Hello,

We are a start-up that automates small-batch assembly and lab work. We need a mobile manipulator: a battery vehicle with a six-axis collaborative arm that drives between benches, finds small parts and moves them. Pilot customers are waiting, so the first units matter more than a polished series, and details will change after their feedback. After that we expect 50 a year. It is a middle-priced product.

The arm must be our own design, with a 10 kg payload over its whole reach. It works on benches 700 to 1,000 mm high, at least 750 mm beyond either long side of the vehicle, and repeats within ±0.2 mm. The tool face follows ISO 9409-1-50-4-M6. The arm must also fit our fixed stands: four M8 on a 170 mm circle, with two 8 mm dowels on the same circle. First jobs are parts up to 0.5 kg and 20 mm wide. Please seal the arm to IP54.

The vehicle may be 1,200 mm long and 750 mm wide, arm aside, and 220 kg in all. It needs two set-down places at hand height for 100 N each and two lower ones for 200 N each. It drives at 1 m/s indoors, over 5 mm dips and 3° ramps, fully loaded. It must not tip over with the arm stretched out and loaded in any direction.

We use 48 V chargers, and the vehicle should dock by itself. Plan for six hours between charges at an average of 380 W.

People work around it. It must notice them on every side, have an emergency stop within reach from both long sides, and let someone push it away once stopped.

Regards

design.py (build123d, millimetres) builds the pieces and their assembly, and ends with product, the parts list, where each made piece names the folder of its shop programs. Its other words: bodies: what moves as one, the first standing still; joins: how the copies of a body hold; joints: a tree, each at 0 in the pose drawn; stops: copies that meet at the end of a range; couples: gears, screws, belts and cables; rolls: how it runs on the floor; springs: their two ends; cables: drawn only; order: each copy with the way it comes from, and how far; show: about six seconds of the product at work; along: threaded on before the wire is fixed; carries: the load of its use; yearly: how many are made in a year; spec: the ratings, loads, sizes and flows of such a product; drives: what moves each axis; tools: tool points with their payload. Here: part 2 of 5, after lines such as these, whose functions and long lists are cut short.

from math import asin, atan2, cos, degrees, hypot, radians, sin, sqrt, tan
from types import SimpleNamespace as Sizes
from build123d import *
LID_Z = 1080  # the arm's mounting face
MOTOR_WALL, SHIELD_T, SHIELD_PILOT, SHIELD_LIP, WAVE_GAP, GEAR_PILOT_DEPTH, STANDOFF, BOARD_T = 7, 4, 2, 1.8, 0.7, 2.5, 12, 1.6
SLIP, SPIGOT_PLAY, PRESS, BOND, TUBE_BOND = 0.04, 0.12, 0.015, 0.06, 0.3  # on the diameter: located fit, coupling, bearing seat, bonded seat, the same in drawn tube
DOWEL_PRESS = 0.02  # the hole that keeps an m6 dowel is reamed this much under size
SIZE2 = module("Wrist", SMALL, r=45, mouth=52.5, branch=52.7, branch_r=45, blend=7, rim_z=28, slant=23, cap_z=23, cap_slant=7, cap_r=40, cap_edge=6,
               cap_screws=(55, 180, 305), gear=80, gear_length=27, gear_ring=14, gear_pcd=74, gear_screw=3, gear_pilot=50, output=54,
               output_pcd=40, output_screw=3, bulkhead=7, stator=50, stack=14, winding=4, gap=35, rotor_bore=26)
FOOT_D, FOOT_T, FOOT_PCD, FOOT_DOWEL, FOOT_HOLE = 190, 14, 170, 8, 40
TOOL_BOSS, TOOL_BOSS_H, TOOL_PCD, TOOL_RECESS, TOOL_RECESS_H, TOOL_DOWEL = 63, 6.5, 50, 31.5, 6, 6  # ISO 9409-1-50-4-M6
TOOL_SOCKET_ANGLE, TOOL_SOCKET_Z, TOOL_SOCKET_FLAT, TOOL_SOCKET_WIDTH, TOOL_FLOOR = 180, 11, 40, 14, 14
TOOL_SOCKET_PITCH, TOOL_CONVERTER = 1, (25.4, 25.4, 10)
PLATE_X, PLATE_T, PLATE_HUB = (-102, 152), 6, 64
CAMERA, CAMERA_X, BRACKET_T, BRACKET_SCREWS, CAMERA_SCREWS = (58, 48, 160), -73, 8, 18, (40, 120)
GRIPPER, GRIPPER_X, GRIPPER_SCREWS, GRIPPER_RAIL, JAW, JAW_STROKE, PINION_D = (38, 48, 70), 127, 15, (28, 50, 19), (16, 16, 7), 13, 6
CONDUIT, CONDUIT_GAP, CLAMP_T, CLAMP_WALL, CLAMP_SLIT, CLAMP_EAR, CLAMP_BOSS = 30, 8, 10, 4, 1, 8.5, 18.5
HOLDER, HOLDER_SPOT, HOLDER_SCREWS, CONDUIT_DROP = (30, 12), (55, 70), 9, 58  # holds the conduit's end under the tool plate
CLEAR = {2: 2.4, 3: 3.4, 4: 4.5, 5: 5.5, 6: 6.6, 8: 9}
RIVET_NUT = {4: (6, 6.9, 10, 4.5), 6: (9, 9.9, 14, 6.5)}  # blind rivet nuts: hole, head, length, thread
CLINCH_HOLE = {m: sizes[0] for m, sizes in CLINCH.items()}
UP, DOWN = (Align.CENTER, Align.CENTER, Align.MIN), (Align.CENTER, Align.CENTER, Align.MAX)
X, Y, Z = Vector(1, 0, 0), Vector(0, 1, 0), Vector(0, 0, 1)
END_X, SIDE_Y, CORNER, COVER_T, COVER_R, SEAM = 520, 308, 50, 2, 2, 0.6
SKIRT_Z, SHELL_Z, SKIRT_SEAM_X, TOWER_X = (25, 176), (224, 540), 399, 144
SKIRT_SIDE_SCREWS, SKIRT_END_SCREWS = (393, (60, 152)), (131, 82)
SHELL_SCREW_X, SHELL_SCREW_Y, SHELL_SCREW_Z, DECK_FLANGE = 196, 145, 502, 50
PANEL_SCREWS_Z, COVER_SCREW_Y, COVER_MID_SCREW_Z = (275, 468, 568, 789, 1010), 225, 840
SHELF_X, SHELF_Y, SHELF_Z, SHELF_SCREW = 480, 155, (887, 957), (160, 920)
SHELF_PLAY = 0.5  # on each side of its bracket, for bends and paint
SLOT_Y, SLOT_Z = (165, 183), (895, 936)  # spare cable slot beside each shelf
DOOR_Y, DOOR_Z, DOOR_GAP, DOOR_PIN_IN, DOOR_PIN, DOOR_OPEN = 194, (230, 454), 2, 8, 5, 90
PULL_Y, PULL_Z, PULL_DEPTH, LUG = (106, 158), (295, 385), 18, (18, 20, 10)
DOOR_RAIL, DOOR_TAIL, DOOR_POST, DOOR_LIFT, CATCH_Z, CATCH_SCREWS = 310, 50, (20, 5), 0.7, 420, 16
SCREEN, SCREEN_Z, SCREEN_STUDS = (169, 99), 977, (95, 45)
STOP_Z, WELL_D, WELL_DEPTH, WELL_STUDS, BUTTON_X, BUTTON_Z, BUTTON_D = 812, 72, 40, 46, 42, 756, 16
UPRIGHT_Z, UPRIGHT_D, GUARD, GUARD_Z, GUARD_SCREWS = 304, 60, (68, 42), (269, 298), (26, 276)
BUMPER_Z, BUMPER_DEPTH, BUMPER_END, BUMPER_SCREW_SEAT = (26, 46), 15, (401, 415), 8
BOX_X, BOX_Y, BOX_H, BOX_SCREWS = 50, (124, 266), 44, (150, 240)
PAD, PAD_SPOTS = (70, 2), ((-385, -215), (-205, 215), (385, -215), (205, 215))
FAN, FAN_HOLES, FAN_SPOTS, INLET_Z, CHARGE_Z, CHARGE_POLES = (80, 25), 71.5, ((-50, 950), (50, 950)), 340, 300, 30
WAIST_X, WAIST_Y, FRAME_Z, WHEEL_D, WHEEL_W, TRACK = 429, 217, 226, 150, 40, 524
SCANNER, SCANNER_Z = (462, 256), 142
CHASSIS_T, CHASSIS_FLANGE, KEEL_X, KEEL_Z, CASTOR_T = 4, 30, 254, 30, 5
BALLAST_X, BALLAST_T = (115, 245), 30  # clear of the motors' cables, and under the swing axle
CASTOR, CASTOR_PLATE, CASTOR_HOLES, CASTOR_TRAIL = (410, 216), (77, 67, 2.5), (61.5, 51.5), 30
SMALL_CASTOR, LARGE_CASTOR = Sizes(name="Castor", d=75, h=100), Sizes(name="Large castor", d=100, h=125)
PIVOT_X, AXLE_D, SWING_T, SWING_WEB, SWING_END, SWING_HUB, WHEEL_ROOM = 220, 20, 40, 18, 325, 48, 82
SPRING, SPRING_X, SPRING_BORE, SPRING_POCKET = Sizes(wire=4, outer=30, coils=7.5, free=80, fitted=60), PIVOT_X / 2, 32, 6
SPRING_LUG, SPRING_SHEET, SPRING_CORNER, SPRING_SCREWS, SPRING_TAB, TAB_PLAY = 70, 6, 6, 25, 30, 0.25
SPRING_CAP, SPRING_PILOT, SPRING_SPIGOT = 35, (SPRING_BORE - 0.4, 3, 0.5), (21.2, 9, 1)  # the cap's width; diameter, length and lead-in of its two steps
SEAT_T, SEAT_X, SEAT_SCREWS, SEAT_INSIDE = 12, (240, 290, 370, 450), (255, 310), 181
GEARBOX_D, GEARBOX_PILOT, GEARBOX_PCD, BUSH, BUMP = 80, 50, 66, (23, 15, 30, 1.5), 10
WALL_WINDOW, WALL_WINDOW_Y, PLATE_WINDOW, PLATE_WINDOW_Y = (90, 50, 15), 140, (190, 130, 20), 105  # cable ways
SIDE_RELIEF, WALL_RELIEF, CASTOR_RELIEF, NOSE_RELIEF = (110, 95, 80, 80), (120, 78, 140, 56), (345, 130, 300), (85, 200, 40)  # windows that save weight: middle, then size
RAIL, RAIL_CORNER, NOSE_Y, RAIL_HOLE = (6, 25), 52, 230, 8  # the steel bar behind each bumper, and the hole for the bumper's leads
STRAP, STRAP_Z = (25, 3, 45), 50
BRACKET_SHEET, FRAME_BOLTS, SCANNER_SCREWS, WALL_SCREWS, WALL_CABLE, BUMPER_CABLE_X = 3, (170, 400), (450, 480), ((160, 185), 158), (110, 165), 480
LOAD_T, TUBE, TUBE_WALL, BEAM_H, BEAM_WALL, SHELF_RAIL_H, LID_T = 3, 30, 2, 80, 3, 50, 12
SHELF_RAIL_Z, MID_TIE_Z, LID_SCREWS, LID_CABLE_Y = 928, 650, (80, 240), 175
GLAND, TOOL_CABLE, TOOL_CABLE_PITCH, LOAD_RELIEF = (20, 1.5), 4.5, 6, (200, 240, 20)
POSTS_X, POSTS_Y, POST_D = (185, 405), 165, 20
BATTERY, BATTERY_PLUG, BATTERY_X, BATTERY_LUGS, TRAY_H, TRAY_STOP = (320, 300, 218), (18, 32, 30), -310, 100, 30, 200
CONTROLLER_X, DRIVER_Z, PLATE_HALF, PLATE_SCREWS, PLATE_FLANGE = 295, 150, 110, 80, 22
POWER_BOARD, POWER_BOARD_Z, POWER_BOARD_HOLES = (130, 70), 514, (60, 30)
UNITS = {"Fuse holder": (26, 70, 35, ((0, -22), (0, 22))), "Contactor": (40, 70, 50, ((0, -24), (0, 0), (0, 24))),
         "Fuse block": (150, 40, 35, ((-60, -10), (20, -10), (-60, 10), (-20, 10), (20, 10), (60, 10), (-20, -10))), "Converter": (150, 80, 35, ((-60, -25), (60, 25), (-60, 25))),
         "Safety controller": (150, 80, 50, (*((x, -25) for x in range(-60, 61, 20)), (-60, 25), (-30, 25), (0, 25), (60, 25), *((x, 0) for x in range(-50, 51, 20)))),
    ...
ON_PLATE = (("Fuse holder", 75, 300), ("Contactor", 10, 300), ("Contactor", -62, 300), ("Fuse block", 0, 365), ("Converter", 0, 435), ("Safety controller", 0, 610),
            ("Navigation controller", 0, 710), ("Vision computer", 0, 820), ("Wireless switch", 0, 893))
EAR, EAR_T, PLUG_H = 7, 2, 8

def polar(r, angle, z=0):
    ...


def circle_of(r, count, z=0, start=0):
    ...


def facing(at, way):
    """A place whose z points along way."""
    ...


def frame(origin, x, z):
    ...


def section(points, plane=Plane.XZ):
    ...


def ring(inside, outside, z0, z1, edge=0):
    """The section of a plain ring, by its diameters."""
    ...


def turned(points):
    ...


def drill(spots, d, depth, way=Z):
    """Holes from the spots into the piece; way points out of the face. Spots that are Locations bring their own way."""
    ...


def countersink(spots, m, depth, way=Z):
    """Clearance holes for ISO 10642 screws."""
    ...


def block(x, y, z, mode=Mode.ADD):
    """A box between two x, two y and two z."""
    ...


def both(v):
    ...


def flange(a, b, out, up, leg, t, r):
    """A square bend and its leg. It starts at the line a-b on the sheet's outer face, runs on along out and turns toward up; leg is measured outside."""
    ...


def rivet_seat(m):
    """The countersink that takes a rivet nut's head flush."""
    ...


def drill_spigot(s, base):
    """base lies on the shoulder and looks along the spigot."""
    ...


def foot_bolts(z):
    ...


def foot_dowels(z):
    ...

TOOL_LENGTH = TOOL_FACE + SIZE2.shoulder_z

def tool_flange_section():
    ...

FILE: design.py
def tool_screws(z):
    return circle_of(TOOL_PCD / 2, 4, z, 45)


TOOL_SOCKET = polar(TOOL_SOCKET_FLAT, TOOL_SOCKET_ANGLE, TOOL_LENGTH - TOOL_SOCKET_Z)


def make_tool_flange():
    with BuildPart() as part:
        revolve(section(tool_flange_section()), Axis.Z)
        drill(tool_screws(0), 6, 11.5, -Z)
        drill([(TOOL_PCD / 2, 0, 0)], TOOL_DOWEL, 8, -Z)
        drill_spigot(SIZE2, Pos(0, 0, TOOL_LENGTH))
        block((-SIZE2.r, -TOOL_SOCKET_FLAT), both(SIZE2.r), (TOOL_SOCKET.Z - TOOL_SOCKET_WIDTH / 2, TOOL_SOCKET.Z + TOOL_SOCKET_WIDTH / 2), Mode.SUBTRACT)
        drill([TOOL_SOCKET], 8, 12, -X)
    return part.part


def tool_converter():
    with BuildPart() as part:
        Box(*TOOL_CONVERTER, align=UP)
        fillet(part.edges().filter_by(Axis.Z), 1.5)
    return part.part


def tool_socket():  # M8, eight pins
    return turned([(0, -8), (4, -8), (4, 0), (5.5, 0), (5.5, 2, 0.3), (4, 2), (4, 7, 0.3), (2.8, 7), (2.8, 4), (0, 4)])


# The tooling hangs under the flange: z = 0 on the tool face, x toward the gripper.
BRACKET_Y = CAMERA[1] / 2 + BRACKET_T / 2
BRACKET_SPOTS = [Vector(CAMERA_X + x, BRACKET_Y, 0) for x in both(BRACKET_SCREWS)]
GRIPPER_SPOTS = [Vector(GRIPPER_X, y, 0) for y in both(GRIPPER_SCREWS)]
CAMERA_SPOTS = [Vector(CAMERA_X + x, CAMERA[1] / 2, -PLATE_T - z) for x in both(BRACKET_SCREWS) for z in CAMERA_SCREWS]
PLATE_Y = (-CAMERA[1] / 2, CAMERA[1] / 2 + BRACKET_T + 2)
HOLDER_SPOTS = [Vector(HOLDER_SPOT[0] + x, HOLDER_SPOT[1], 0) for x in both(HOLDER_SCREWS)]
HOLDER_AT, HOLDER_EARS = Pos(*HOLDER_SPOT, -CONDUIT_DROP), -CONDUIT / 2 - CLAMP_WALL - 3


def tool_plate_outline():
    with BuildSketch() as outline:
        with Locations((sum(PLATE_X) / 2, sum(PLATE_Y) / 2)):
            RectangleRounded(PLATE_X[1] - PLATE_X[0], PLATE_Y[1] - PLATE_Y[0], 2)
        Circle(PLATE_HUB / 2)
        with Locations((HOLDER_SPOT[0], 0)):
            RectangleRounded(HOLDER[0], HOLDER_SPOT[1] + HOLDER[1] / 2, 2, align=(Align.CENTER, Align.MIN))
        fillet([v for v in outline.vertices() if abs(v.X) < PLATE_HUB / 2 and abs(v.Y - PLATE_Y[0]) < 0.01], 8)
    return outline.sketch


def make_tool_plate():
    with BuildPart() as part:
        extrude(tool_plate_outline(), -PLATE_T)
        drill(tool_screws(0), CLEAR[6], PLATE_T)
        drill([(TOOL_PCD / 2, 0, 0)], TOOL_DOWEL - DOWEL_PRESS, PLATE_T)
        countersink(BRACKET_SPOTS + GRIPPER_SPOTS, 4, PLATE_T)
        drill(HOLDER_SPOTS, CLEAR[3], PLATE_T)
    return part.part


def make_conduit_holder():
    """A slit collar on a post; its origin is on the conduit's axis."""
    (width, t), height = HOLDER, CONDUIT_DROP - PLATE_T
    with BuildPart() as part:
        with BuildSketch(Plane.XZ):
            Circle(CONDUIT / 2 + CLAMP_WALL)
            Rectangle(width, height, align=(Align.CENTER, Align.MIN))
            Rectangle(2 * CLAMP_EAR, 5 - HOLDER_EARS, align=(Align.CENTER, Align.MAX))
            Circle(CONDUIT / 2, mode=Mode.SUBTRACT)
            Rectangle(2 * CLAMP_SLIT, height, align=(Align.CENTER, Align.MAX), mode=Mode.SUBTRACT)
        extrude(amount=t / 2, both=True)
        drill([(CLAMP_EAR, 0, HOLDER_EARS)], CLEAR[3], 2 * CLAMP_EAR, X)
        drill([facing((side * CLAMP_EAR, 0, HOLDER_EARS), X * -side) for side in both(1)], 7, width)
        drill([(x, 0, height) for x in both(HOLDER_SCREWS)], 2.2, 14)
    return part.part


def make_camera_bracket():
    with BuildPart() as part:
        block((CAMERA_X - CAMERA[0] / 2, CAMERA_X + CAMERA[0] / 2), (CAMERA[1] / 2, CAMERA[1] / 2 + BRACKET_T), (-PLATE_T - CAMERA[2], -PLATE_T))
        drill([p - Z * PLATE_T for p in BRACKET_SPOTS], 4, 13)
        countersink([p + Y * BRACKET_T for p in CAMERA_SPOTS], 4, BRACKET_T, Y)
    return part.part


CAMERA_FACE = Plane(origin=(CAMERA_X - CAMERA[0] / 2, 0, -PLATE_T), x_dir=-Y, z_dir=-X)


def projector_window():
    with BuildPart() as part:
        with Locations(CAMERA_FACE.location * Pos(0, -24, -3)):
            Cylinder(15, 2, align=UP)
    return part.part


def lens_window():
    with BuildPart() as part:
        with BuildSketch(CAMERA_FACE.offset(-3)):
            with Locations((0, -126)):
                SlotOverall(56, 27, rotation=90)
        extrude(amount=1.5)
        with Locations(*[CAMERA_FACE.location * Pos(0, y, -1.5) for y in (-113, -139)]):
            Cylinder(7, 1, align=UP)
    return part.part


def camera():
    with BuildPart() as part:
        with Locations((CAMERA_X, 0, -PLATE_T)):
            Box(*CAMERA, align=DOWN)
        chamfer(part.edges().filter_by(Axis.Z), 2)
        for window in (projector_window(), lens_window()):
            extrude(window.faces().sort_by(Axis.X)[-1], 3, dir=-X, mode=Mode.SUBTRACT)
        drill(CAMERA_SPOTS, 4, 10, Y)
    return part.part


GRIPPER_END = -PLATE_T - GRIPPER[2]


def gripper():
    with BuildPart() as part:
        with Locations((GRIPPER_X, 0, -PLATE_T)):
            Box(*GRIPPER, align=DOWN)
        chamfer(part.edges().filter_by(Axis.Z), 5)
        drill([p - Z * PLATE_T for p in GRIPPER_SPOTS], 4, 13)
        drill([(GRIPPER_X - GRIPPER[0] / 2, y, GRIPPER_END + z) for y in both(9) for z in (22, 42)], 3.3, 5, -X)
    return part.part


def gripper_rail():
    with BuildPart() as part:
        with Locations((GRIPPER_X, 0, GRIPPER_END)):
            Box(*GRIPPER_RAIL, align=DOWN)
        chamfer(part.edges().filter_by(Axis.Z), 2)
        for half, span in ((5.05, (6.1, 16.05)), (3.05, (0, 7))):  # the jaws' T-slot
            block((GRIPPER_X - half, GRIPPER_X + half), both(9.7 + JAW_STROKE), [GRIPPER_END - GRIPPER_RAIL[2] + z for z in span], Mode.SUBTRACT)
        drill([(GRIPPER_X, 0, GRIPPER_END)], 3.1, 4)
    return part.part


def gripper_pinion():
    return turned([(0, 12.5), (PINION_D / 2, 12.5), (PINION_D / 2, 16), (1.5, 16), (1.5, GRIPPER_RAIL[2] - 0.1), (0, GRIPPER_RAIL[2] - 0.1)])


def gripper_jaw():
    with BuildPart() as part:
        block(both(JAW[0] / 2), (0, JAW[1]), (-JAW[2], -0.1))
        block(both(3), (1, 9), (-1, 7))
        block(both(5), (1, 9), (6.15, 11.5))
        block((PINION_D / 2 + 0.1, 5), (1, 9), (11, 16))
        block((PINION_D / 2 + 0.1, 5), (-17, 9), (13, 16))  # its rack
        drill([(0, y, -JAW[2]) for y in (4, 12)], 3, 5, -Z)
    return part.part


def conduit_offset(tube):
    return tube / 2 + CONDUIT_GAP + CONDUIT / 2


def clamp_screws(tube):
    """Along the split, from the tube's axis: the far ear, between tube and conduit, the conduit's ear."""
    return -tube / 2 - CLAMP_WALL - 3, (tube + CONDUIT_GAP) / 2, conduit_offset(tube) + CONDUIT / 2 + CLAMP_WALL + 3


def clamp_bosses():
    return CLAMP_EAR, CLAMP_BOSS, CLAMP_EAR


def conduit_clamp(tube):
    first, middle, last = clamp_screws(tube)
    with BuildPart() as part:
        with BuildSketch():
            Circle(tube / 2 + CLAMP_WALL)
            with Locations((conduit_offset(tube), 0)):
                Circle(CONDUIT / 2 + CLAMP_WALL)
            with Locations(((first + last) / 2, 0)):
                RectangleRounded(last - first + 10, 2 * CLAMP_EAR, 2)
            with Locations((middle + 3, 0)):
                Rectangle(20, 2 * clamp_bosses()[1])
            Circle(tube / 2, mode=Mode.SUBTRACT)
            with Locations((conduit_offset(tube), 0)):
                Circle(CONDUIT / 2, mode=Mode.SUBTRACT)
            split(bisect_by=Plane.XZ.offset(-CLAMP_SLIT / 2), keep=Keep.BOTTOM)
        extrude(amount=CLAMP_T / 2, both=True)
        for x, y in zip(clamp_screws(tube), clamp_bosses()):
            drill([(x, y, 0)], CLEAR[3], y, Y)
            drill([(x, y, 0)], 7, 40, -Y)
    return part.part


# ================================================================ chassis; only its waist shows
AXLE_Z = WHEEL_D / 2
DECK_Z = LARGE_CASTOR.h + CASTOR_T
INNER_X, INNER_Y = END_X - COVER_T, SIDE_Y - COVER_T
SWING_Y = WAIST_Y + 2
SWING_MID, SWING_H = SWING_Y + SWING_T / 2, 2 * (SMALL_CASTOR.h - AXLE_Z)
SPRING_Z = AXLE_Z + SWING_H / 2 - SPRING_POCKET
SPRING_CAP_Z = SPRING_Z + SPRING.fitted + SPRING_PILOT[1]
SPRING_LUG_Z = SPRING_CAP_Z - SPRING_SHEET / 2
RAIL_TOP = SKIRT_Z[0] + RAIL[1]
BUMPER_MID, BUMPER_END_X = sum(BUMPER_Z) / 2, sum(BUMPER_END) / 2
FRAME_BOLT_Y = WAIST_Y - CHASSIS_FLANGE + 11


def make_chassis_side():
    end, top, notch = WAIST_X - CHASSIS_T, FRAME_Z - 2 * CHASSIS_T, GEARBOX_D / 2 + 4
    with BuildPart() as part:
        with BuildSketch(Plane.XZ.offset(-WAIST_Y)):
            Polygon((-end, top), (-end, DECK_Z), (-KEEL_X, DECK_Z), (-KEEL_X, KEEL_Z), (KEEL_X, KEEL_Z), (KEEL_X, DECK_Z), (end, DECK_Z), (end, top), align=None)
            with Locations((0, BUMP + AXLE_Z + GEARBOX_D / 2)):  # its crown stops the gearbox on a bump
                SlotOverall(4 * AXLE_Z, 2 * notch, rotation=90, align=(Align.MAX, Align.CENTER), mode=Mode.SUBTRACT)
            with Locations(*[(x, SIDE_RELIEF[1]) for x in both(SIDE_RELIEF[0])]):
                RectangleRounded(*SIDE_RELIEF[2:], 20, mode=Mode.SUBTRACT)
            with Locations(*[(x, SPRING_LUG_Z) for x in both(SPRING_X)]):  # takes the spring lug's tab
                Rectangle(SPRING_TAB + TAB_PLAY, SPRING_SHEET + TAB_PLAY, mode=Mode.SUBTRACT)
        extrude(amount=CHASSIS_T)
        flange((-end, WAIST_Y, top), (end, WAIST_Y, top), Z, -Y, CHASSIS_FLANGE, CHASSIS_T, CHASSIS_T)
        drill([(x, WAIST_Y, AXLE_Z) for x in both(PIVOT_X)], AXLE_D + 0.05, CHASSIS_T, Y)
        drill([(x, FRAME_BOLT_Y, FRAME_Z) for half in FRAME_BOLTS for x in both(half)], CLINCH_HOLE[6], CHASSIS_T)
    return part.part


def make_chassis_end():
    with BuildPart() as part:
        block((WAIST_X - CHASSIS_T, WAIST_X), both(WAIST_Y), (DECK_Z, FRAME_Z))
        drill([(WAIST_X, y, WALL_SCREWS[1]) for y in WALL_SCREWS[0]], CLINCH_HOLE[5], CHASSIS_T, X)
        drill([(WAIST_X, *WALL_CABLE)], 20, CHASSIS_T, X)
    return part.part


def unit_ears(name):
    return [Vector(x, 0, 0) for x in both(UNITS[name][0] / 2 + EAR)]


def make_cross_wall():
    with BuildPart() as part:
        with BuildSketch(Plane.YZ.offset(KEEL_X)):
            with Locations((0, KEEL_Z)):
                Rectangle(2 * (WAIST_Y - CHASSIS_T), FRAME_Z - KEEL_Z - 20, align=(Align.CENTER, Align.MIN))
            with Locations(*[(y, WALL_CABLE[1]) for y in both(WALL_WINDOW_Y)]):
                RectangleRounded(*WALL_WINDOW, mode=Mode.SUBTRACT)
            with Locations(*[(y, WALL_RELIEF[1]) for y in both(WALL_RELIEF[0])]):
                RectangleRounded(*WALL_RELIEF[2:], 20, mode=Mode.SUBTRACT)
        extrude(amount=-CHASSIS_T)
        drill([(KEEL_X, 0, STRAP_Z), *[(KEEL_X, p.X, DRIVER_Z) for p in unit_ears("Wheel driver")]], 4, CHASSIS_T, X)
    return part.part


def make_ballast_bar():  # flat steel, welded between the chassis sides
    with BuildPart() as part:
        block(BALLAST_X, both(WAIST_Y - CHASSIS_T), (KEEL_Z, KEEL_Z + BALLAST_T))
    return part.part


def earthing_strap():  # trails on the floor
    width, t, trail = STRAP
    with BuildPart() as part:
        block((KEEL_X, KEEL_X + t), both(width / 2), (4 * t, STRAP_Z + width / 2))
        flange((KEEL_X, -width / 2, 4 * t), (KEEL_X, width / 2, 4 * t), -Z, X, trail, t, 3 * t)
        drill([(KEEL_X + t, 0, STRAP_Z)], CLEAR[4], t, X)
    return part.part


SIDE_BRACKET_X = (SKIRT_SEAM_X - 20, SKIRT_SEAM_X + 20)


def castor_spots(z):
    return [Vector(x, y, z) for x in both(CASTOR_HOLES[0] / 2) for y in both(CASTOR_HOLES[1] / 2)]


def make_castor_plate():
    """Carries the large castors at one end and stops the rockers at the other; its nose is turned down onto the bumper rail."""
    radius, wing = 6, INNER_Y - BRACKET_SHEET
    tangent = INNER_X - radius - CASTOR_T
    half = [(KEEL_X, WAIST_Y), (SWING_END + 10, WAIST_Y), (SIDE_BRACKET_X[0] + 5, wing), (SIDE_BRACKET_X[1] - 5, wing), (SEAT_X[-1] + 20, NOSE_Y), (tangent, NOSE_Y)]
    with BuildPart() as part:
        with BuildSketch(Plane.XY.offset(DECK_Z)):
            Polygon(*[(x, -y) for x, y in half], *half[::-1], align=None)
            with Locations((CASTOR_RELIEF[0], 0)):
                RectangleRounded(*CASTOR_RELIEF[1:], 25, mode=Mode.SUBTRACT)
        extrude(amount=-CASTOR_T)
        flange((tangent, -NOSE_Y, DECK_Z), (tangent, NOSE_Y, DECK_Z), X, -Z, DECK_Z - RAIL_TOP, CASTOR_T, radius)
        with BuildSketch(Plane.YZ.offset(INNER_X)):
            with Locations((0, NOSE_RELIEF[0])):
                RectangleRounded(*NOSE_RELIEF[1:], 15)
        extrude(amount=-CASTOR_T, mode=Mode.SUBTRACT)
        drill([p + Vector(CASTOR[0], y, 0) for y in both(CASTOR[1]) for p in castor_spots(DECK_Z)], CLINCH_HOLE[8], CASTOR_T)
        drill([(BUMPER_CABLE_X, WALL_CABLE[0], DECK_Z)], 20, CASTOR_T)
        drill([(INNER_X, y, SKIRT_END_SCREWS[1]) for y in both(SKIRT_END_SCREWS[0])], 4, CASTOR_T, X)
    return part.part


def make_bumper_rail():  # takes a bump through the skirt into the chassis, and is welded from inside
    t, z = RAIL[0], (SKIRT_Z[0], RAIL_TOP)
    with BuildPart() as part:
        block((INNER_X - t, INNER_X), both(INNER_Y - RAIL_CORNER), z)
        for side in both(1):
            flange(*[(INNER_X, side * (INNER_Y - RAIL_CORNER), v) for v in z], Y * side, -X, INNER_X - SIDE_BRACKET_X[0], t, RAIL_CORNER - t)
        drill([(INNER_X, WALL_CABLE[0], BUMPER_MID)], RAIL_HOLE, t, X)
        drill(bumper_screws(INNER_Y), 3, t)
    return part.part


def rail_bush():
    r, bore = RAIL_HOLE / 2 + 0.1, 2.5
    return turned([(bore, 1.5), (r + 1.5, 1.5, 0.5), (r + 1.5, 0), (r, 0), (r, -RAIL[0], 0.5), (bore, -RAIL[0])])


def bumper_screws(y):
    return [frame((BUMPER_END_X, side * y, BUMPER_MID), X, Y * side) for side in both(1)]


def skirt_bracket_spots(z):
    x, (low, high) = SKIRT_SIDE_SCREWS
    return [Vector(x - SKIRT_SEAM_X, y, z) for y in both((high - low) / 2)]


def make_skirt_bracket():
    low, high = SKIRT_SIDE_SCREWS[1]
    with BuildPart() as part:
        with BuildSketch():
            RectangleRounded(SIDE_BRACKET_X[1] - SIDE_BRACKET_X[0], high + low - 2 * RAIL_TOP, 3)
        extrude(amount=BRACKET_SHEET)
        drill(skirt_bracket_spots(BRACKET_SHEET), CLINCH_HOLE[4], BRACKET_SHEET)
    return part.part


AXLE_HALF = SWING_Y + SWING_T + BUSH[3] + 0.3


def make_swing_axle():
    with BuildPart() as part:
        revolve(section([(0, -AXLE_HALF), (AXLE_D / 2, -AXLE_HALF, 1), (AXLE_D / 2, AXLE_HALF, 1), (0, AXLE_HALF)]), Axis.Z)
        drill([facing(Z * side * AXLE_HALF, Z * side) for side in both(1)], 8, 20)
    return part.part


def swing_outline():
    with BuildSketch() as outline:
        RectangleRounded(SWING_END, SWING_H, 4, align=(Align.MIN, Align.CENTER))
        Circle(SWING_HUB)
        fillet([v for v in outline.vertices() if abs(v.X) < SWING_HUB and abs(abs(v.Y) - SWING_H / 2) < 0.01], 12)
    return outline.sketch


def gearbox_spots(z):
    return circle_of(GEARBOX_PCD / 2, 4, z, 45)


def make_swing_arm():
    with BuildPart() as part:
        extrude(swing_outline(), SWING_T)
        drill([(0, 0, SWING_T)], 2 * WHEEL_ROOM, SWING_T - SWING_WEB)
        drill([(0, 0, SWING_WEB)], GEARBOX_PILOT + SLIP, SWING_WEB)
        drill([(PIVOT_X, 0, SWING_T)], BUSH[0], SWING_T)
        countersink(gearbox_spots(SWING_WEB), 5, SWING_WEB)
        drill([(x, SWING_H / 2, SWING_T / 2) for x in SEAT_SCREWS], CLEAR[8], SWING_H, Y)
        for side in both(1):  # the spring's seat, in both edges so that the arm serves either side
            drill([(SPRING_X, side * SWING_H / 2, SWING_T / 2)], SPRING_BORE, SPRING_POCKET, Y * side)
    return part.part


def make_swing_spring():  # closed and ground ends
    with BuildPart() as part:
        Cylinder(SPRING.outer / 2, SPRING.fitted, align=UP)
        Hole(SPRING.outer / 2 - SPRING.wire)
    return part.part


def spring_screws(z):
    return [Vector(x, 0, z) for x in both(SPRING_SCREWS)]


def make_spring_lug():  # welded to the chassis side; the spring drops through it
    half = SWING_MID - WAIST_Y
    with BuildPart() as part:
        with BuildSketch() as outline:
            Rectangle(SPRING_LUG, 2 * half)
            fillet(outline.vertices().group_by(Axis.Y)[-1], SPRING_CORNER)
            with Locations((0, -half)):
                Rectangle(SPRING_TAB, CHASSIS_T, align=(Align.CENTER, Align.MAX))
            Circle(SPRING_BORE / 2, mode=Mode.SUBTRACT)
        extrude(amount=SPRING_SHEET / 2, both=True)
        drill(spring_screws(SPRING_SHEET / 2), 6, SPRING_SHEET)
    return part.part


def make_spring_cap():  # its spigot centres it on the free spring, and its screws draw it down until its pilot sits in the lug
    with BuildPart() as part:
        Box(SPRING_LUG, SPRING_CAP, SPRING_SHEET, align=UP)
        for d, length, lead_in in (SPRING_PILOT, SPRING_SPIGOT):
            revolve(section([(0, 0), (0, -length), (d / 2, -length, lead_in), (d / 2, 0)]), Axis.Z)
        drill(spring_screws(SPRING_SHEET), CLEAR[6], SPRING_SHEET)
    return part.part


def make_castor_seat():  # the rocker's nose, turned over for the other side
    (root, neck, head, end), outside = SEAT_X, SWING_Y + SWING_T
    with BuildPart() as part:
        with BuildSketch():
            Polygon((root, SWING_Y), (neck, SWING_Y), (head, SEAT_INSIDE), (end, SEAT_INSIDE), (end, outside), (root, outside), align=None)
        extrude(amount=SEAT_T / 2, both=True)
        drill([*[(x, SWING_MID, SEAT_T / 2) for x in SEAT_SCREWS], *[p + Vector(*CASTOR) for p in castor_spots(SEAT_T / 2)]], 8, SEAT_T)
    return part.part


def bush():
    d, length, collar, t = BUSH
    return turned([(AXLE_D / 2 + 0.03, t), (collar / 2, t), (collar / 2, 0), (d / 2, 0), (d / 2, -length, 0.4), (AXLE_D / 2 + 0.03, -length)])


WHEEL_IN = TRACK / 2 - WHEEL_W / 2 - SWING_Y  # from the gearbox's face


def wheel_drive():
    with BuildPart() as part:
        revolve(section([(0, -85), (GEARBOX_D / 2, -85, 1), (GEARBOX_D / 2, 0, 0.5), (GEARBOX_PILOT / 2, 0), (GEARBOX_PILOT / 2, 4, 0.5), (14.1, 4), (14.1, -20), (0, -20)]), Axis.Z)
        with BuildSketch(Plane.XY.offset(-85)):
            RectangleRounded(60, 60, 8)
        extrude(amount=-120)
        for side in both(1):  # power and encoder plugs
            block((-30, -38), (side * 6, side * 20), (-170, -150))
        drill(gearbox_spots(0), 5, 12)
    return part.part


def wheel_shaft():
    with BuildPart() as part:
        revolve(section([(0, -19.9), (14, -19.9), (14, WHEEL_IN), (10, WHEEL_IN), (10, WHEEL_IN + 29, 1), (0, WHEEL_IN + 29)]), Axis.Z)
        block((6.5, 12.5), both(3), (WHEEL_IN + 2, WHEEL_IN + 27))  # key, DIN 6885
        drill([(0, 0, WHEEL_IN + 29)], 6, 18)
    return part.part


def wheel_hub():
    with BuildPart() as part:
        revolve(section([(10.02, 0, 0.5), (24, 0), (24, 10), (55, 10), (55, 0), (62, 0), (62, WHEEL_W), (55, WHEEL_W), (55, 20), (24, 20), (24, 30), (10.02, 30)]), Axis.Z)
        block((0, 12.8), both(3.02), (0, 30), Mode.SUBTRACT)
    return part.part


def tyre(bore, d, width, edge):
    with BuildPart() as part:
        Cylinder(d / 2, width, align=UP)
        fillet(part.edges().filter_by(GeomType.CIRCLE), edge)
        Hole(bore / 2)
    return part.part


def castor_top():
    with BuildPart() as part:
        with BuildSketch():
            RectangleRounded(*CASTOR_PLATE[:2], 8)
        extrude(amount=-CASTOR_PLATE[2])
        revolve(section([(0, 0), (25, 0), (25, -7), (8, -7), (8, -14.2), (14, -14.2), (14, -16), (0, -16)]), Axis.Z)
        drill(castor_spots(0), 8.2, CASTOR_PLATE[2])
    return part.part

def castor_axle(c):
    return Vector(-CASTOR_TRAIL, 0, c.d / 2 - c.h)


def castor_fork(c):
    axle = castor_axle(c)
    with BuildPart() as part:
        revolve(section(ring(16.2, 50, -14.1, -7.1)), Axis.Z)
        with BuildSketch(Plane.XZ.offset(16), Plane.XZ.offset(-18.5)):
            Polygon((-17, -14), (axle.X - 10, axle.Z + 5), (axle.X - 8, axle.Z - 9), (axle.X + 8, axle.Z - 9), (17, -24), (17, -14), align=None)
        extrude(amount=2.5)
        with Locations(facing(axle, Y)):
            Cylinder(4, 44)
    return part.part


def castor_wheel(c):
    with BuildPart() as part:
        with Locations((0, 0, -12.5)):
            add(tyre(8.1, c.d, 25, 5))
        Cylinder(10, 31.8)
        Hole(4.05)
    return part.part


def make_scanner_bracket():
    t, (y0, y1) = BRACKET_SHEET, (WALL_SCREWS[0][0] - 12, WALL_SCREWS[0][1] + 15)
    with BuildPart() as part:
        with BuildSketch(Plane.XY.offset(SCANNER_Z)):
            Polygon((WAIST_X + 2 * t, y0), (SCANNER[0] + 5, y0), (SCANNER[0] + 35, y1), (SCANNER[0] + 35, SCANNER[1] + 20), (WAIST_X + 2 * t, SCANNER[1] + 20), align=None)
        extrude(amount=-t)
        flange((WAIST_X + 2 * t, y0, SCANNER_Z - t), (WAIST_X + 2 * t, y1, SCANNER_Z - t), -X, Z, 30, t, t)
        drill([(WAIST_X + t, y, WALL_SCREWS[1]) for y in WALL_SCREWS[0]], CLEAR[5], t, X)
        drill([(x, SCANNER[1], SCANNER_Z) for x in SCANNER_SCREWS], CLEAR[5], t)
    return part.part


SCANNER_HOLES = [(x - SCANNER[0], 0, 0) for x in SCANNER_SCREWS]


def scanner():
    with BuildPart() as part:
        revolve(section([(0, 0), (47, 0, 1), (47, 30, 2), (36, 30), (35, 40), (40, 66), (42.5, 67), (42.5, 79, 2), (0, 79)]), Axis.Z)
        block(both(14), (-55, -40), (8, 22))  # safety and Ethernet plugs
        drill(SCANNER_HOLES, 5, 9, -Z)
    return part.part


def edge_guard(window, t):
    width, height, r = window
    with BuildPart() as part:
        for lip, low, high in ((4, 0, 1.5), (0, -t, 0), (0.6, -t - 1.5, -t)):
            with BuildSketch(Plane.XY.offset(low)):
                RectangleRounded(width + 2 * lip, height + 2 * lip, r + lip)
                RectangleRounded(width - 5, height - 5, r - 2.5, mode=Mode.SUBTRACT)
            extrude(amount=high - low)
    return part.part


def gland():  # grips the tooling's two cables
    with BuildPart() as part:
        revolve(section([(0, -10), (GLAND[0] / 2, -10, 1), (GLAND[0] / 2, 0), (11.5, 0), (11.5, 23, 4), (0, 23)]), Axis.Z)
        with BuildSketch(Plane.XY, Plane.XY.offset(9)):
            RegularPolygon(12, 6, major_radius=False)
        extrude(amount=5)
        drill([(x, 0, 23) for x in both(TOOL_CABLE_PITCH / 2)], TOOL_CABLE, 33)
    return part.part


def grommet(t):
    return turned([(7, 2), (13, 2, 0.8), (13, 0), (10, 0), (10, -t), (11, -t), (10.2, -t - 2), (7, -t - 2)])


# ================================================================ upper frame
FLOOR_Z, LID_UNDER = FRAME_Z + LOAD_T, LID_Z - LID_T
LADDER_X, POST_Y, RAIL_HALF = TOWER_X - TUBE / 2, INNER_Y - TUBE / 2, INNER_Y - TUBE
DOOR_PIVOT = Vector(-END_X + DOOR_PIN_IN, -DOOR_Y + DOOR_PIN_IN, 0)
BATTERY_SPOTS = [Vector(BATTERY_X - BATTERY[0] / 2 - 10, y, 0) for y in both(BATTERY_LUGS)]
POST_SPOTS = [Vector(x, y, 0) for x in POSTS_X for y in both(POSTS_Y)]


def floor_nuts():
    return BATTERY_SPOTS + [Vector(CONTROLLER_X, p.X, 0) for p in unit_ears("Arm controller")]


def make_load_plate():
    top = Z * FLOOR_Z
    with BuildPart() as part:
        with BuildSketch(Plane.XY.offset(FRAME_Z)):
            RectangleRounded(2 * INNER_X - SEAM, 2 * INNER_Y - SEAM, CORNER - COVER_T)
            with Locations(*[(0, y) for y in both(PLATE_WINDOW_Y)]):
                RectangleRounded(*PLATE_WINDOW, mode=Mode.SUBTRACT)
            with Locations(*[(x, 0) for x in both(CONTROLLER_X)]):
                RectangleRounded(*LOAD_RELIEF, mode=Mode.SUBTRACT)
        extrude(amount=LOAD_T)
        drill([(x, y, FLOOR_Z) for half in FRAME_BOLTS for x in both(half) for y in both(FRAME_BOLT_Y)], CLEAR[6], LOAD_T)
        drill([p * side + top for p in POST_SPOTS for side in both(1)], CLEAR[6], LOAD_T)
        drill([p + top for p in floor_nuts()], CLINCH_HOLE[4], LOAD_T)
        drill([DOOR_PIVOT + top], DOOR_PIN + 0.25, LOAD_T)
    return part.part


def box_tube(height, wall, length, holes=()):
    """Along z from 0; x is across the 30 mm side. holes: (thread, place) of its rivet nuts."""
    with BuildPart() as part:
        with BuildSketch():
            RectangleRounded(TUBE, height, wall + 1)
            RectangleRounded(TUBE - 2 * wall, height - 2 * wall, 1, mode=Mode.SUBTRACT)
        extrude(amount=length)
        for m, spot in holes:
            with Locations(spot):
                add(turned([(0, 0), *rivet_seat(m), (RIVET_NUT[m][0] / 2, -wall), (0, -wall)]), mode=Mode.SUBTRACT)
    return part.part


def on_side(along, up=0):
    return 4, facing((TUBE / 2, up, along), X)


def make_tower_post():
    return box_tube(TUBE, TUBE_WALL, LID_UNDER - FLOOR_Z, [on_side(z - FLOOR_Z) for z in PANEL_SCREWS_Z])


def make_tower_rail():
    return box_tube(TUBE, TUBE_WALL, 2 * RAIL_HALF, [on_side(RAIL_HALF + y) for y in both(COVER_SCREW_Y)])


def make_shelf_rail():
    return box_tube(SHELF_RAIL_H, TUBE_WALL, 2 * RAIL_HALF)


def make_top_beam():
    sides = [on_side(RAIL_HALF + y, PANEL_SCREWS_Z[-1] - LID_UNDER + BEAM_H / 2) for y in both(COVER_SCREW_Y)]
    return box_tube(BEAM_H, BEAM_WALL, 2 * RAIL_HALF, sides + [(6, facing((0, BEAM_H / 2, RAIL_HALF + y), Y)) for half in LID_SCREWS for y in both(half)])


TIE_LENGTH = 2 * (TOWER_X - TUBE)
STRUT_Z = (PANEL_SCREWS_Z[3] + TUBE / 2, SHELF_RAIL_Z - SHELF_RAIL_H / 2)


def make_tower_tie():
    return box_tube(TUBE, TUBE_WALL, TIE_LENGTH, [on_side(TIE_LENGTH / 2 + x) for x in both(PLATE_SCREWS)])


def make_shelf_strut():
    return box_tube(TUBE, TUBE_WALL, STRUT_Z[1] - STRUT_Z[0], [on_side(COVER_MID_SCREW_Z - STRUT_Z[0])])


def shelf_screws(skin):
    """On the bracket's faces, or on the shelf's with skin = 0."""
    x, z = SHELF_SCREW
    return [facing((SHELF_X - skin, 0, z), X), *[facing((x, side * (SHELF_Y - skin - SHELF_PLAY * bool(skin)), z), Y * side) for side in both(1)]]


def make_shelf_bracket():
    t, end, half = BRACKET_SHEET, SHELF_X - COVER_T, SHELF_Y - COVER_T - SHELF_PLAY
    low, high = SHELF_RAIL_Z - SHELF_RAIL_H / 2, SHELF_RAIL_Z + SHELF_RAIL_H / 2
    with BuildPart() as part:
        block((end - t, end), both(half - 2 * t), (low, high))
        for side in both(1):
            flange((end, side * (half - 2 * t), low), (end, side * (half - 2 * t), high), Y * side, -X, end - TOWER_X, t, t)
        drill(shelf_screws(COVER_T), CLINCH_HOLE[4], t)
    return part.part


def make_battery_tray():
    half, x = BATTERY[1] / 2 + 2.5 - 2 * COVER_T + 1, (BATTERY_X - BATTERY[0] / 2 - 20, BATTERY_X + BATTERY[0] / 2 - COVER_R)
    with BuildPart() as part:
        block(x, both(half), (FLOOR_Z, FLOOR_Z + COVER_T))
        for side in both(1):
            flange((x[0], side * half, FLOOR_Z), (x[1], side * half, FLOOR_Z), Y * side, Z, TRAY_H, COVER_T, COVER_R)
        flange(*[(x[1], y, FLOOR_Z) for y in both(TRAY_STOP / 2)], X, Z, TRAY_H, COVER_T, COVER_R)  # the pack stops here with its lugs over their nuts
        drill([p + Z * (FLOOR_Z + COVER_T) for p in BATTERY_SPOTS], 5, COVER_T)
    return part.part


POST_LENGTH = SHELL_Z[1] - COVER_T - FLOOR_Z


def make_deck_post():
    with BuildPart() as part:
        revolve(section([(0, 0), (POST_D / 2, 0, 0.5), (POST_D / 2, POST_LENGTH, 0.5), (0, POST_LENGTH)]), Axis.Z)
        drill([(0, 0, 0)], 6, 18, -Z)
        drill([(0, 0, POST_LENGTH)], 4, 13)
    return part.part


LID_SPOTS = [Vector(x, y, 0) for x in both(LADDER_X) for half in LID_SCREWS for y in both(half)]
BOX_FLOOR_SPOTS = [Vector(x, y, 0) for x, y in zip(both(25), BOX_SCREWS)]


def lid_outline():
    with BuildSketch() as outline:
        RectangleRounded(2 * TOWER_X, 2 * INNER_Y, 6)
    return outline.sketch


def make_arm_plate():
    with BuildPart() as part:
        extrude(lid_outline(), -LID_T)
        chamfer(part.faces().sort_by(Axis.Z)[-1].edges(), 1)
        drill([(0, 0, 0)], FOOT_HOLE, LID_T)
        drill([(0, LID_CABLE_Y, 0)], GLAND[0], LID_T)
        drill(foot_bolts(0), 8, LID_T)
        drill(foot_dowels(0), FOOT_DOWEL - DOWEL_PRESS, LID_T)
        drill(BOX_FLOOR_SPOTS, 4, LID_T)
        countersink(LID_SPOTS, 6, LID_T)
    return part.part


# The electrical plate faces the rear: its x is the robot's -x, its y is height.
ELECTRICS = Plane(origin=(0, TUBE / 2 + COVER_T, 0), x_dir=-X, z_dir=Y).location
PLATE_TIES = (FLOOR_Z + TUBE / 2, PANEL_SCREWS_Z[2], SHELF_RAIL_Z)
POWER_BOARD_SPOTS = [Vector(x, y, 0) for x in both(POWER_BOARD_HOLES[0]) for y in both(POWER_BOARD_HOLES[1])]


def make_electrical_plate():
    half, ends = PLATE_HALF - COVER_T - COVER_R, (PLATE_TIES[0] - 10, PLATE_TIES[-1] + 12)
    with BuildPart() as part:
        block(both(half), ends, (-COVER_T, 0))
        for side in both(1):
            flange(*[(side * half, y, -COVER_T) for y in ends], X * side, Z, PLATE_FLANGE, COVER_T, COVER_R)
        drill([(x, z, 0) for x in both(PLATE_SCREWS) for z in PLATE_TIES], CLEAR[4], COVER_T)
        drill([p + Vector(x, z, 0) for name, x, z in ON_PLATE for p in unit_ears(name)], CLINCH_HOLE[4], COVER_T)
        drill([p + Y * POWER_BOARD_Z for p in POWER_BOARD_SPOTS], CLINCH_HOLE[3], COVER_T)
    return part.part


def make_power_board():
    with BuildPart() as part:
        Box(*POWER_BOARD, BOARD_T, align=UP)
        drill([p + Z * BOARD_T for p in POWER_BOARD_SPOTS], 3.2, BOARD_T)
    return part.part


def cased_unit(name):
    width, height, depth, plugs = UNITS[name]
    with BuildPart() as part:
        Box(width, height, depth, align=UP)
        chamfer(part.faces().sort_by(Axis.Z)[-1].edges(), 1.5)
        Box(width + 4 * EAR - 2, min(height, 30), EAR_T, align=UP)
        with Locations(*[(x, y, depth) for x, y in plugs]):
            Box(14, 12, PLUG_H, align=UP)
        drill([p + Z * EAR_T for p in unit_ears(name)], CLEAR[4], EAR_T)
    return part.part


# Minus, plus and charging: upright on the battery's front, where a hand reaches them through the door.
BATTERY_PLUGS = [Vector(BATTERY_X - (BATTERY[0] + BATTERY_PLUG[0]) / 2, y, FLOOR_Z + COVER_T + BATTERY[2] - 28) for y in (20, 65, 110)]


def battery():
    low, front = FLOOR_Z + COVER_T, BATTERY_X - BATTERY[0] / 2
    with BuildPart() as part:
        block((front, front + BATTERY[0]), both(BATTERY[1] / 2), (low, low + BATTERY[2]))
        chamfer([e for e in part.edges() if e.center().X > front + 1], 4)
        block((front - 19, front), both(BATTERY_LUGS + 12), (low, low + 3))
        block((front - 25, front), both(60), (low + 130, low + 145))  # handle
        block((front - 17, front), both(50), (low + 130, low + 145), Mode.SUBTRACT)
        with Locations(*BATTERY_PLUGS):
            Box(*BATTERY_PLUG, align=DOWN)
        drill([p + Z * (low + 3) for p in BATTERY_SPOTS], CLEAR[4], 3)
    return part.part


# ================================================================ covers
def wrap(x0, z):
    """The wall round one end of the body, from x0 on one side to x0 on the other."""
    block((INNER_X, END_X), both(SIDE_Y - CORNER), z)
    for side in both(1):
        flange((END_X, side * (SIDE_Y - CORNER), z[0]), (END_X, side * (SIDE_Y - CORNER), z[1]), Y * side, -X, END_X - x0, COVER_T, CORNER - COVER_T)


def make_end_skirt():
    with BuildPart() as part:
        wrap(SKIRT_SEAM_X + SEAM / 2, (SKIRT_Z[0], SKIRT_Z[1] - COVER_T))
        drill([(END_X, y, SKIRT_END_SCREWS[1]) for y in both(SKIRT_END_SCREWS[0])], CLEAR[4], COVER_T, X)
        drill([(END_X, WALL_CABLE[0], BUMPER_MID)], RAIL_HOLE, COVER_T, X)
        drill(bumper_screws(SIDE_Y), CLEAR[3], COVER_T)
    return part.part


def make_skirt_ledge():
    with BuildPart() as part:
        with BuildSketch(Plane.XY.offset(SKIRT_Z[1])):
            RectangleRounded(2 * END_X, 2 * SIDE_Y, CORNER)
            Rectangle(2 * SKIRT_SEAM_X + SEAM, 3 * SIDE_Y, mode=Mode.SUBTRACT)
            Rectangle(2 * WAIST_X + 2, 2 * WAIST_Y + 2, mode=Mode.SUBTRACT)
            with Locations((SCANNER[0] - 50, SCANNER[1])):  # the scanner's hood, and its way in
                SlotCenterToCenter(100, 80, mode=Mode.SUBTRACT)
            split(bisect_by=Plane.YZ)
        extrude(amount=-COVER_T)
    return part.part


def side_skirt_screws(y):
    return [Vector(x, y, z) for x in both(SKIRT_SIDE_SCREWS[0]) for z in SKIRT_SIDE_SCREWS[1]]


def make_side_skirt():
    half, top = SKIRT_SEAM_X - SEAM / 2, SKIRT_Z[1] - COVER_T - COVER_R
    with BuildPart() as part:
        block(both(half), (INNER_Y, SIDE_Y), (SKIRT_Z[0], top))
        flange((-half, SIDE_Y, top), (half, SIDE_Y, top), Z, -Y, SIDE_Y - WAIST_Y - 1, COVER_T, COVER_R)
        drill(side_skirt_screws(SIDE_Y), CLEAR[4], COVER_T, Y)
    return part.part


def bumper():
    with BuildPart() as part:
        with BuildSketch(Plane.XY.offset(BUMPER_Z[0])):
            RectangleRounded(2 * (END_X + BUMPER_DEPTH), 2 * (SIDE_Y + BUMPER_DEPTH), CORNER + BUMPER_DEPTH)
        extrude(amount=BUMPER_Z[1] - BUMPER_Z[0])
        fillet(part.edges().group_by(Axis.Z)[0] + part.edges().group_by(Axis.Z)[-1], 8)
        with BuildSketch():
            RectangleRounded(2 * END_X, 2 * SIDE_Y, CORNER)
        extrude(amount=SKIRT_Z[1], mode=Mode.SUBTRACT)
        split(bisect_by=Plane.YZ.offset(BUMPER_END[1]))
    return part.part


def make_bumper_end():
    with BuildPart() as part:
        Box(BUMPER_END[1] - BUMPER_END[0], BUMPER_Z[1] - BUMPER_Z[0], 12, align=UP)
        chamfer(part.faces().sort_by(Axis.Z)[-1].edges(), 2)
        drill([(0, 0, BUMPER_SCREW_SEAT)], CLEAR[3], BUMPER_SCREW_SEAT)
        drill([(0, 0, BUMPER_SCREW_SEAT)], 6.5, BUMPER_DEPTH, -Z)
    return part.part


def shell_screws(skin):
    return [*[facing((END_X - skin, y, SHELL_SCREW_Z), X) for y in both(SHELL_SCREW_Y)], *[facing((SHELL_SCREW_X, side * (SIDE_Y - skin), SHELL_SCREW_Z), Y * side) for side in both(1)]]


def shell():
    wrap(TOWER_X + SEAM, SHELL_Z)
    drill(shell_screws(0), CLEAR[4], COVER_T)


def make_door_shell():
    with BuildPart() as part:
        shell()
        block((INNER_X, END_X), both(DOOR_Y + DOOR_GAP), (SHELL_Z[0], DOOR_Z[1] + DOOR_GAP), Mode.SUBTRACT)
    return part.part


CHARGE_SPOTS = [Vector(END_X, y, CHARGE_Z) for y in both(65)]


def make_charge_shell():
    with BuildPart() as part:
        shell()
        block((INNER_X, END_X), both(45), (CHARGE_Z - 14, CHARGE_Z + 14), Mode.SUBTRACT)
        drill(CHARGE_SPOTS, CLEAR[4], COVER_T, X)
    return part.part


def charge_block():
    with BuildPart() as part:
        block((END_X, END_X + 5), both(75), (CHARGE_Z - 25, CHARGE_Z + 25))
        block((END_X - 11, END_X), both(44), (CHARGE_Z - 13, CHARGE_Z + 13))
        for y in both(CHARGE_POLES):
            block((END_X - 11, END_X + 5), (y - 4, y + 4), (CHARGE_Z - 4, CHARGE_Z + 4), Mode.SUBTRACT)
        drill([p + X * 5 for p in CHARGE_SPOTS], CLEAR[4], 5, X)
    return part.part


def charge_contact():
    with BuildPart() as part:
        Box(3, 42, 36, align=(Align.MIN, Align.CENTER, Align.CENTER))
        chamfer(part.faces().sort_by(Axis.X)[-1].edges(), 1)
        block((-16, 0), both(4), both(4))
        block((-19, -16), both(7), both(7))
    return part.part


def make_deck():
    top, bend, start = SHELL_Z[1], COVER_T + COVER_R, TOWER_X + COVER_T + SEAM
    side_end, half = END_X - CORNER - 5, SIDE_Y - CORNER - 5
    with BuildPart() as part:
        with BuildSketch(Plane.XY.offset(top)):
            RectangleRounded(2 * INNER_X - SEAM, 2 * INNER_Y - SEAM, CORNER - COVER_T)
            split(bisect_by=Plane.YZ.offset(start))
        extrude(amount=-COVER_T)
        block((INNER_X - bend, END_X), both(half + COVER_T), (top - COVER_T, top), Mode.SUBTRACT)  # with a relief beside each flange
        flange((INNER_X - bend, -half, top), (INNER_X - bend, half, top), X, -Z, DECK_FLANGE, COVER_T, COVER_R)
        for side in both(1):
            block((start, side_end + COVER_T), (side * (INNER_Y - bend), side * SIDE_Y), (top - COVER_T, top), Mode.SUBTRACT)
            flange((start, side * (INNER_Y - bend), top), (side_end, side * (INNER_Y - bend), top), Y * side, -Z, DECK_FLANGE, COVER_T, COVER_R)
        drill(shell_screws(COVER_T), CLINCH_HOLE[4], COVER_T)
        drill([p + Z * top for p in POST_SPOTS], CLEAR[4], COVER_T)
    return part.part


def make_deck_pad():
    with BuildPart() as part:
        with BuildSketch():
            RectangleRounded(PAD[0], PAD[0], 5)
        extrude(amount=PAD[1])
    return part.part


def make_door():
    with BuildPart() as part:
        block((-END_X, -INNER_X), both(DOOR_Y), DOOR_Z)
        block((-END_X, -INNER_X), PULL_Y, PULL_Z, Mode.SUBTRACT)
    return part.part


def pan(x, y, top, depth, open_side=False):
    """A sheet with its upper face at top and flanges turned down all round, their corners shut; with open_side, none at x[0]."""
    bend = COVER_T + COVER_R
    x0, x1, y0, y1 = x[0] + bend * (not open_side), x[1] - bend, y[0] + bend, y[1] - bend
    low = (top - depth, top - bend - 0.5)
    block((x0, x1), (y0, y1), (top - COVER_T, top))
    for at, edge, way in ((y0, y[0], -1), (y1, y[1], 1)):
        flange((x0, at, top), (x1, at, top), Y * way, -Z, depth, COVER_T, COVER_R)
        block(x, (edge, edge - way * COVER_T), low)
    for at, edge, way in ((x0, x[0], -1), (x1, x[1], 1))[open_side:]:
        flange((at, y0, top), (at, y1, top), X * way, -Z, depth, COVER_T, COVER_R)
        block((edge, edge - way * COVER_T), (y[0] + COVER_T + SEAM, y[1] - COVER_T - SEAM), low)


def make_door_pull():
    with BuildPart() as part:
        pan(both((PULL_Y[1] - PULL_Y[0]) / 2 + COVER_T + 6), both((PULL_Z[1] - PULL_Z[0]) / 2 + COVER_T), PULL_DEPTH, PULL_DEPTH)
    return part.part


LUG_X = (COVER_T - DOOR_PIN_IN, LUG[0] + COVER_T - DOOR_PIN_IN)  # from the pin
DOOR_JAMB = Vector(0.5 - INNER_X + DOOR_POST[0] / 2, DOOR_Y - DOOR_POST[1], FLOOR_Z)
DOOR_STOP = DOOR_PIVOT + Vector(DOOR_TAIL - 1.5 * DOOR_POST[1], LUG_X[1] + DOOR_POST[0] / 2, FLOOR_Z)


def make_pivot_lug():
    """Welded to the back of the shell; its origin is on the pin."""
    with BuildPart() as part:
        block(LUG_X, (-7, LUG[1] - 7), (0, LUG[2]))
        drill([(0, 0, LUG[2])], DOOR_PIN + 0.25, LUG[2])
    return part.part


def make_door_rail():
    """Stiffens the door and carries its pin; the tail swings behind the shell and meets a post when the door is open."""
    back, front = LUG_X
    with BuildPart() as part:
        with BuildSketch():
            Polygon((back, DOOR_RAIL), (back, -7), (back + 2, -13), (back + 2, -DOOR_TAIL), (front, -DOOR_TAIL), (front, DOOR_RAIL), align=None)
        extrude(amount=LUG[2])
        drill([(0, 0, LUG[2])], DOOR_PIN - DOWEL_PRESS, LUG[2])
    return part.part


CATCH_SPOTS = [Vector(1.5, -DOOR_POST[1] / 2, CATCH_Z - FLOOR_Z + z) for z in both(CATCH_SCREWS)]  # on the post


def make_door_post():  # one backs the shut door's free edge and carries the catch, the other stops the open door
    with BuildPart() as part:
        Box(*DOOR_POST, DOOR_Z[1] - FLOOR_Z, align=UP)
        drill(CATCH_SPOTS, 3, DOOR_POST[1], -Y)
    return part.part


CATCH_Y = DOOR_JAMB.Y - DOOR_POST[1] / 2


def door_catch():  # beside the battery's way
    with BuildPart() as part:
        block((-INNER_X + 1.5, -INNER_X + 18), (CATCH_Y - 14, CATCH_Y), (CATCH_Z - 12, CATCH_Z + 12))
        block((-INNER_X + 6, -INNER_X + 18), (CATCH_Y - 3, CATCH_Y), (CATCH_Z - 21, CATCH_Z + 21))
        drill([DOOR_JAMB + p for p in CATCH_SPOTS], CLEAR[3], 3, Y)
    return part.part


def door_strike():
    with BuildPart() as part:
        block((-INNER_X, -INNER_X + 1.5), (CATCH_Y - 13, CATCH_Y - 1), (CATCH_Z - 15, CATCH_Z + 15))
    return part.part


COVER_SPOTS = [Vector(TOWER_X + COVER_T, y, z) for y in both(COVER_SCREW_Y) for z in PANEL_SCREWS_Z[2:]]


def make_tower_cover():
    x = (TOWER_X, TOWER_X + COVER_T)
    with BuildPart() as part:
        block(x, both(SIDE_Y), (SHELL_Z[1] + SEAM / 2, LID_UNDER - 1))
        block(x, both(SHELF_Y - 1), (SHELF_RAIL_Z - SHELF_RAIL_H / 2 - 1, SHELF_RAIL_Z + SHELF_RAIL_H / 2 + 1), Mode.SUBTRACT)  # under the shelf
        block(x, SLOT_Y, SLOT_Z, Mode.SUBTRACT)
        drill([*COVER_SPOTS, (x[1], 0, COVER_MID_SCREW_Z)], CLEAR[4], COVER_T, X)
    return part.part


def slot_plug():
    with BuildPart() as part:
        block((TOWER_X + 0.1, TOWER_X + COVER_T), (SLOT_Y[0] - 0.3, SLOT_Y[1] + 0.3), SLOT_Z)  # squeezed across its width
        block((TOWER_X + COVER_T, TOWER_X + COVER_T + 0.6), (SLOT_Y[0] - 0.6, SLOT_Y[1] + 0.6), (SLOT_Z[0] - 0.6, SLOT_Z[1] + 0.6))
    return part.part


def make_shelf():
    with BuildPart() as part:
        pan((TOWER_X + COVER_T + SEAM, SHELF_X), both(SHELF_Y), SHELF_Z[1], SHELF_Z[1] - SHELF_Z[0], open_side=True)
        drill(shelf_screws(0), CLEAR[4], COVER_T)
    return part.part


def make_shelf_floor():
    with BuildPart() as part:
        block((TOWER_X + COVER_T + SEAM, SHELF_X - COVER_T), both(SHELF_Y - COVER_T), (SHELF_Z[0], SHELF_Z[0] + COVER_T))
    return part.part


# Both tall panels are drawn flat: y is height, and z = 0 is the outer face.
FRONT, REAR = Plane(origin=(0, -SIDE_Y, 0), x_dir=X, z_dir=-Y).location, Plane(origin=(0, SIDE_Y, 0), x_dir=-X, z_dir=Y).location
PANEL_SPOTS = [Vector(x, z, 0) for x in both(LADDER_X) for z in PANEL_SCREWS_Z]
SCREEN_SPOTS = [Vector(x, SCREEN_Z + y, 0) for x in both(SCREEN_STUDS[0]) for y in both(SCREEN_STUDS[1])]
WELL_SPOTS = [p + Y * STOP_Z for p in circle_of(WELL_STUDS, 3, 0, 90)]
GUARD_SPOTS = [Vector(x, GUARD_SCREWS[1], 0) for x in both(GUARD_SCREWS[0])]
FAN_CORNERS = [Vector(v, v, 0) for v in both(FAN_HOLES / 2)]


def panel():
    block(both(TOWER_X - SEAM / 2), (SHELL_Z[0], LID_UNDER - 1), (-COVER_T, 0))
    drill(PANEL_SPOTS, CLEAR[4], COVER_T)
    drill([(0, STOP_Z, 0)], WELL_D, COVER_T)
    drill(WELL_SPOTS, 3, COVER_T)
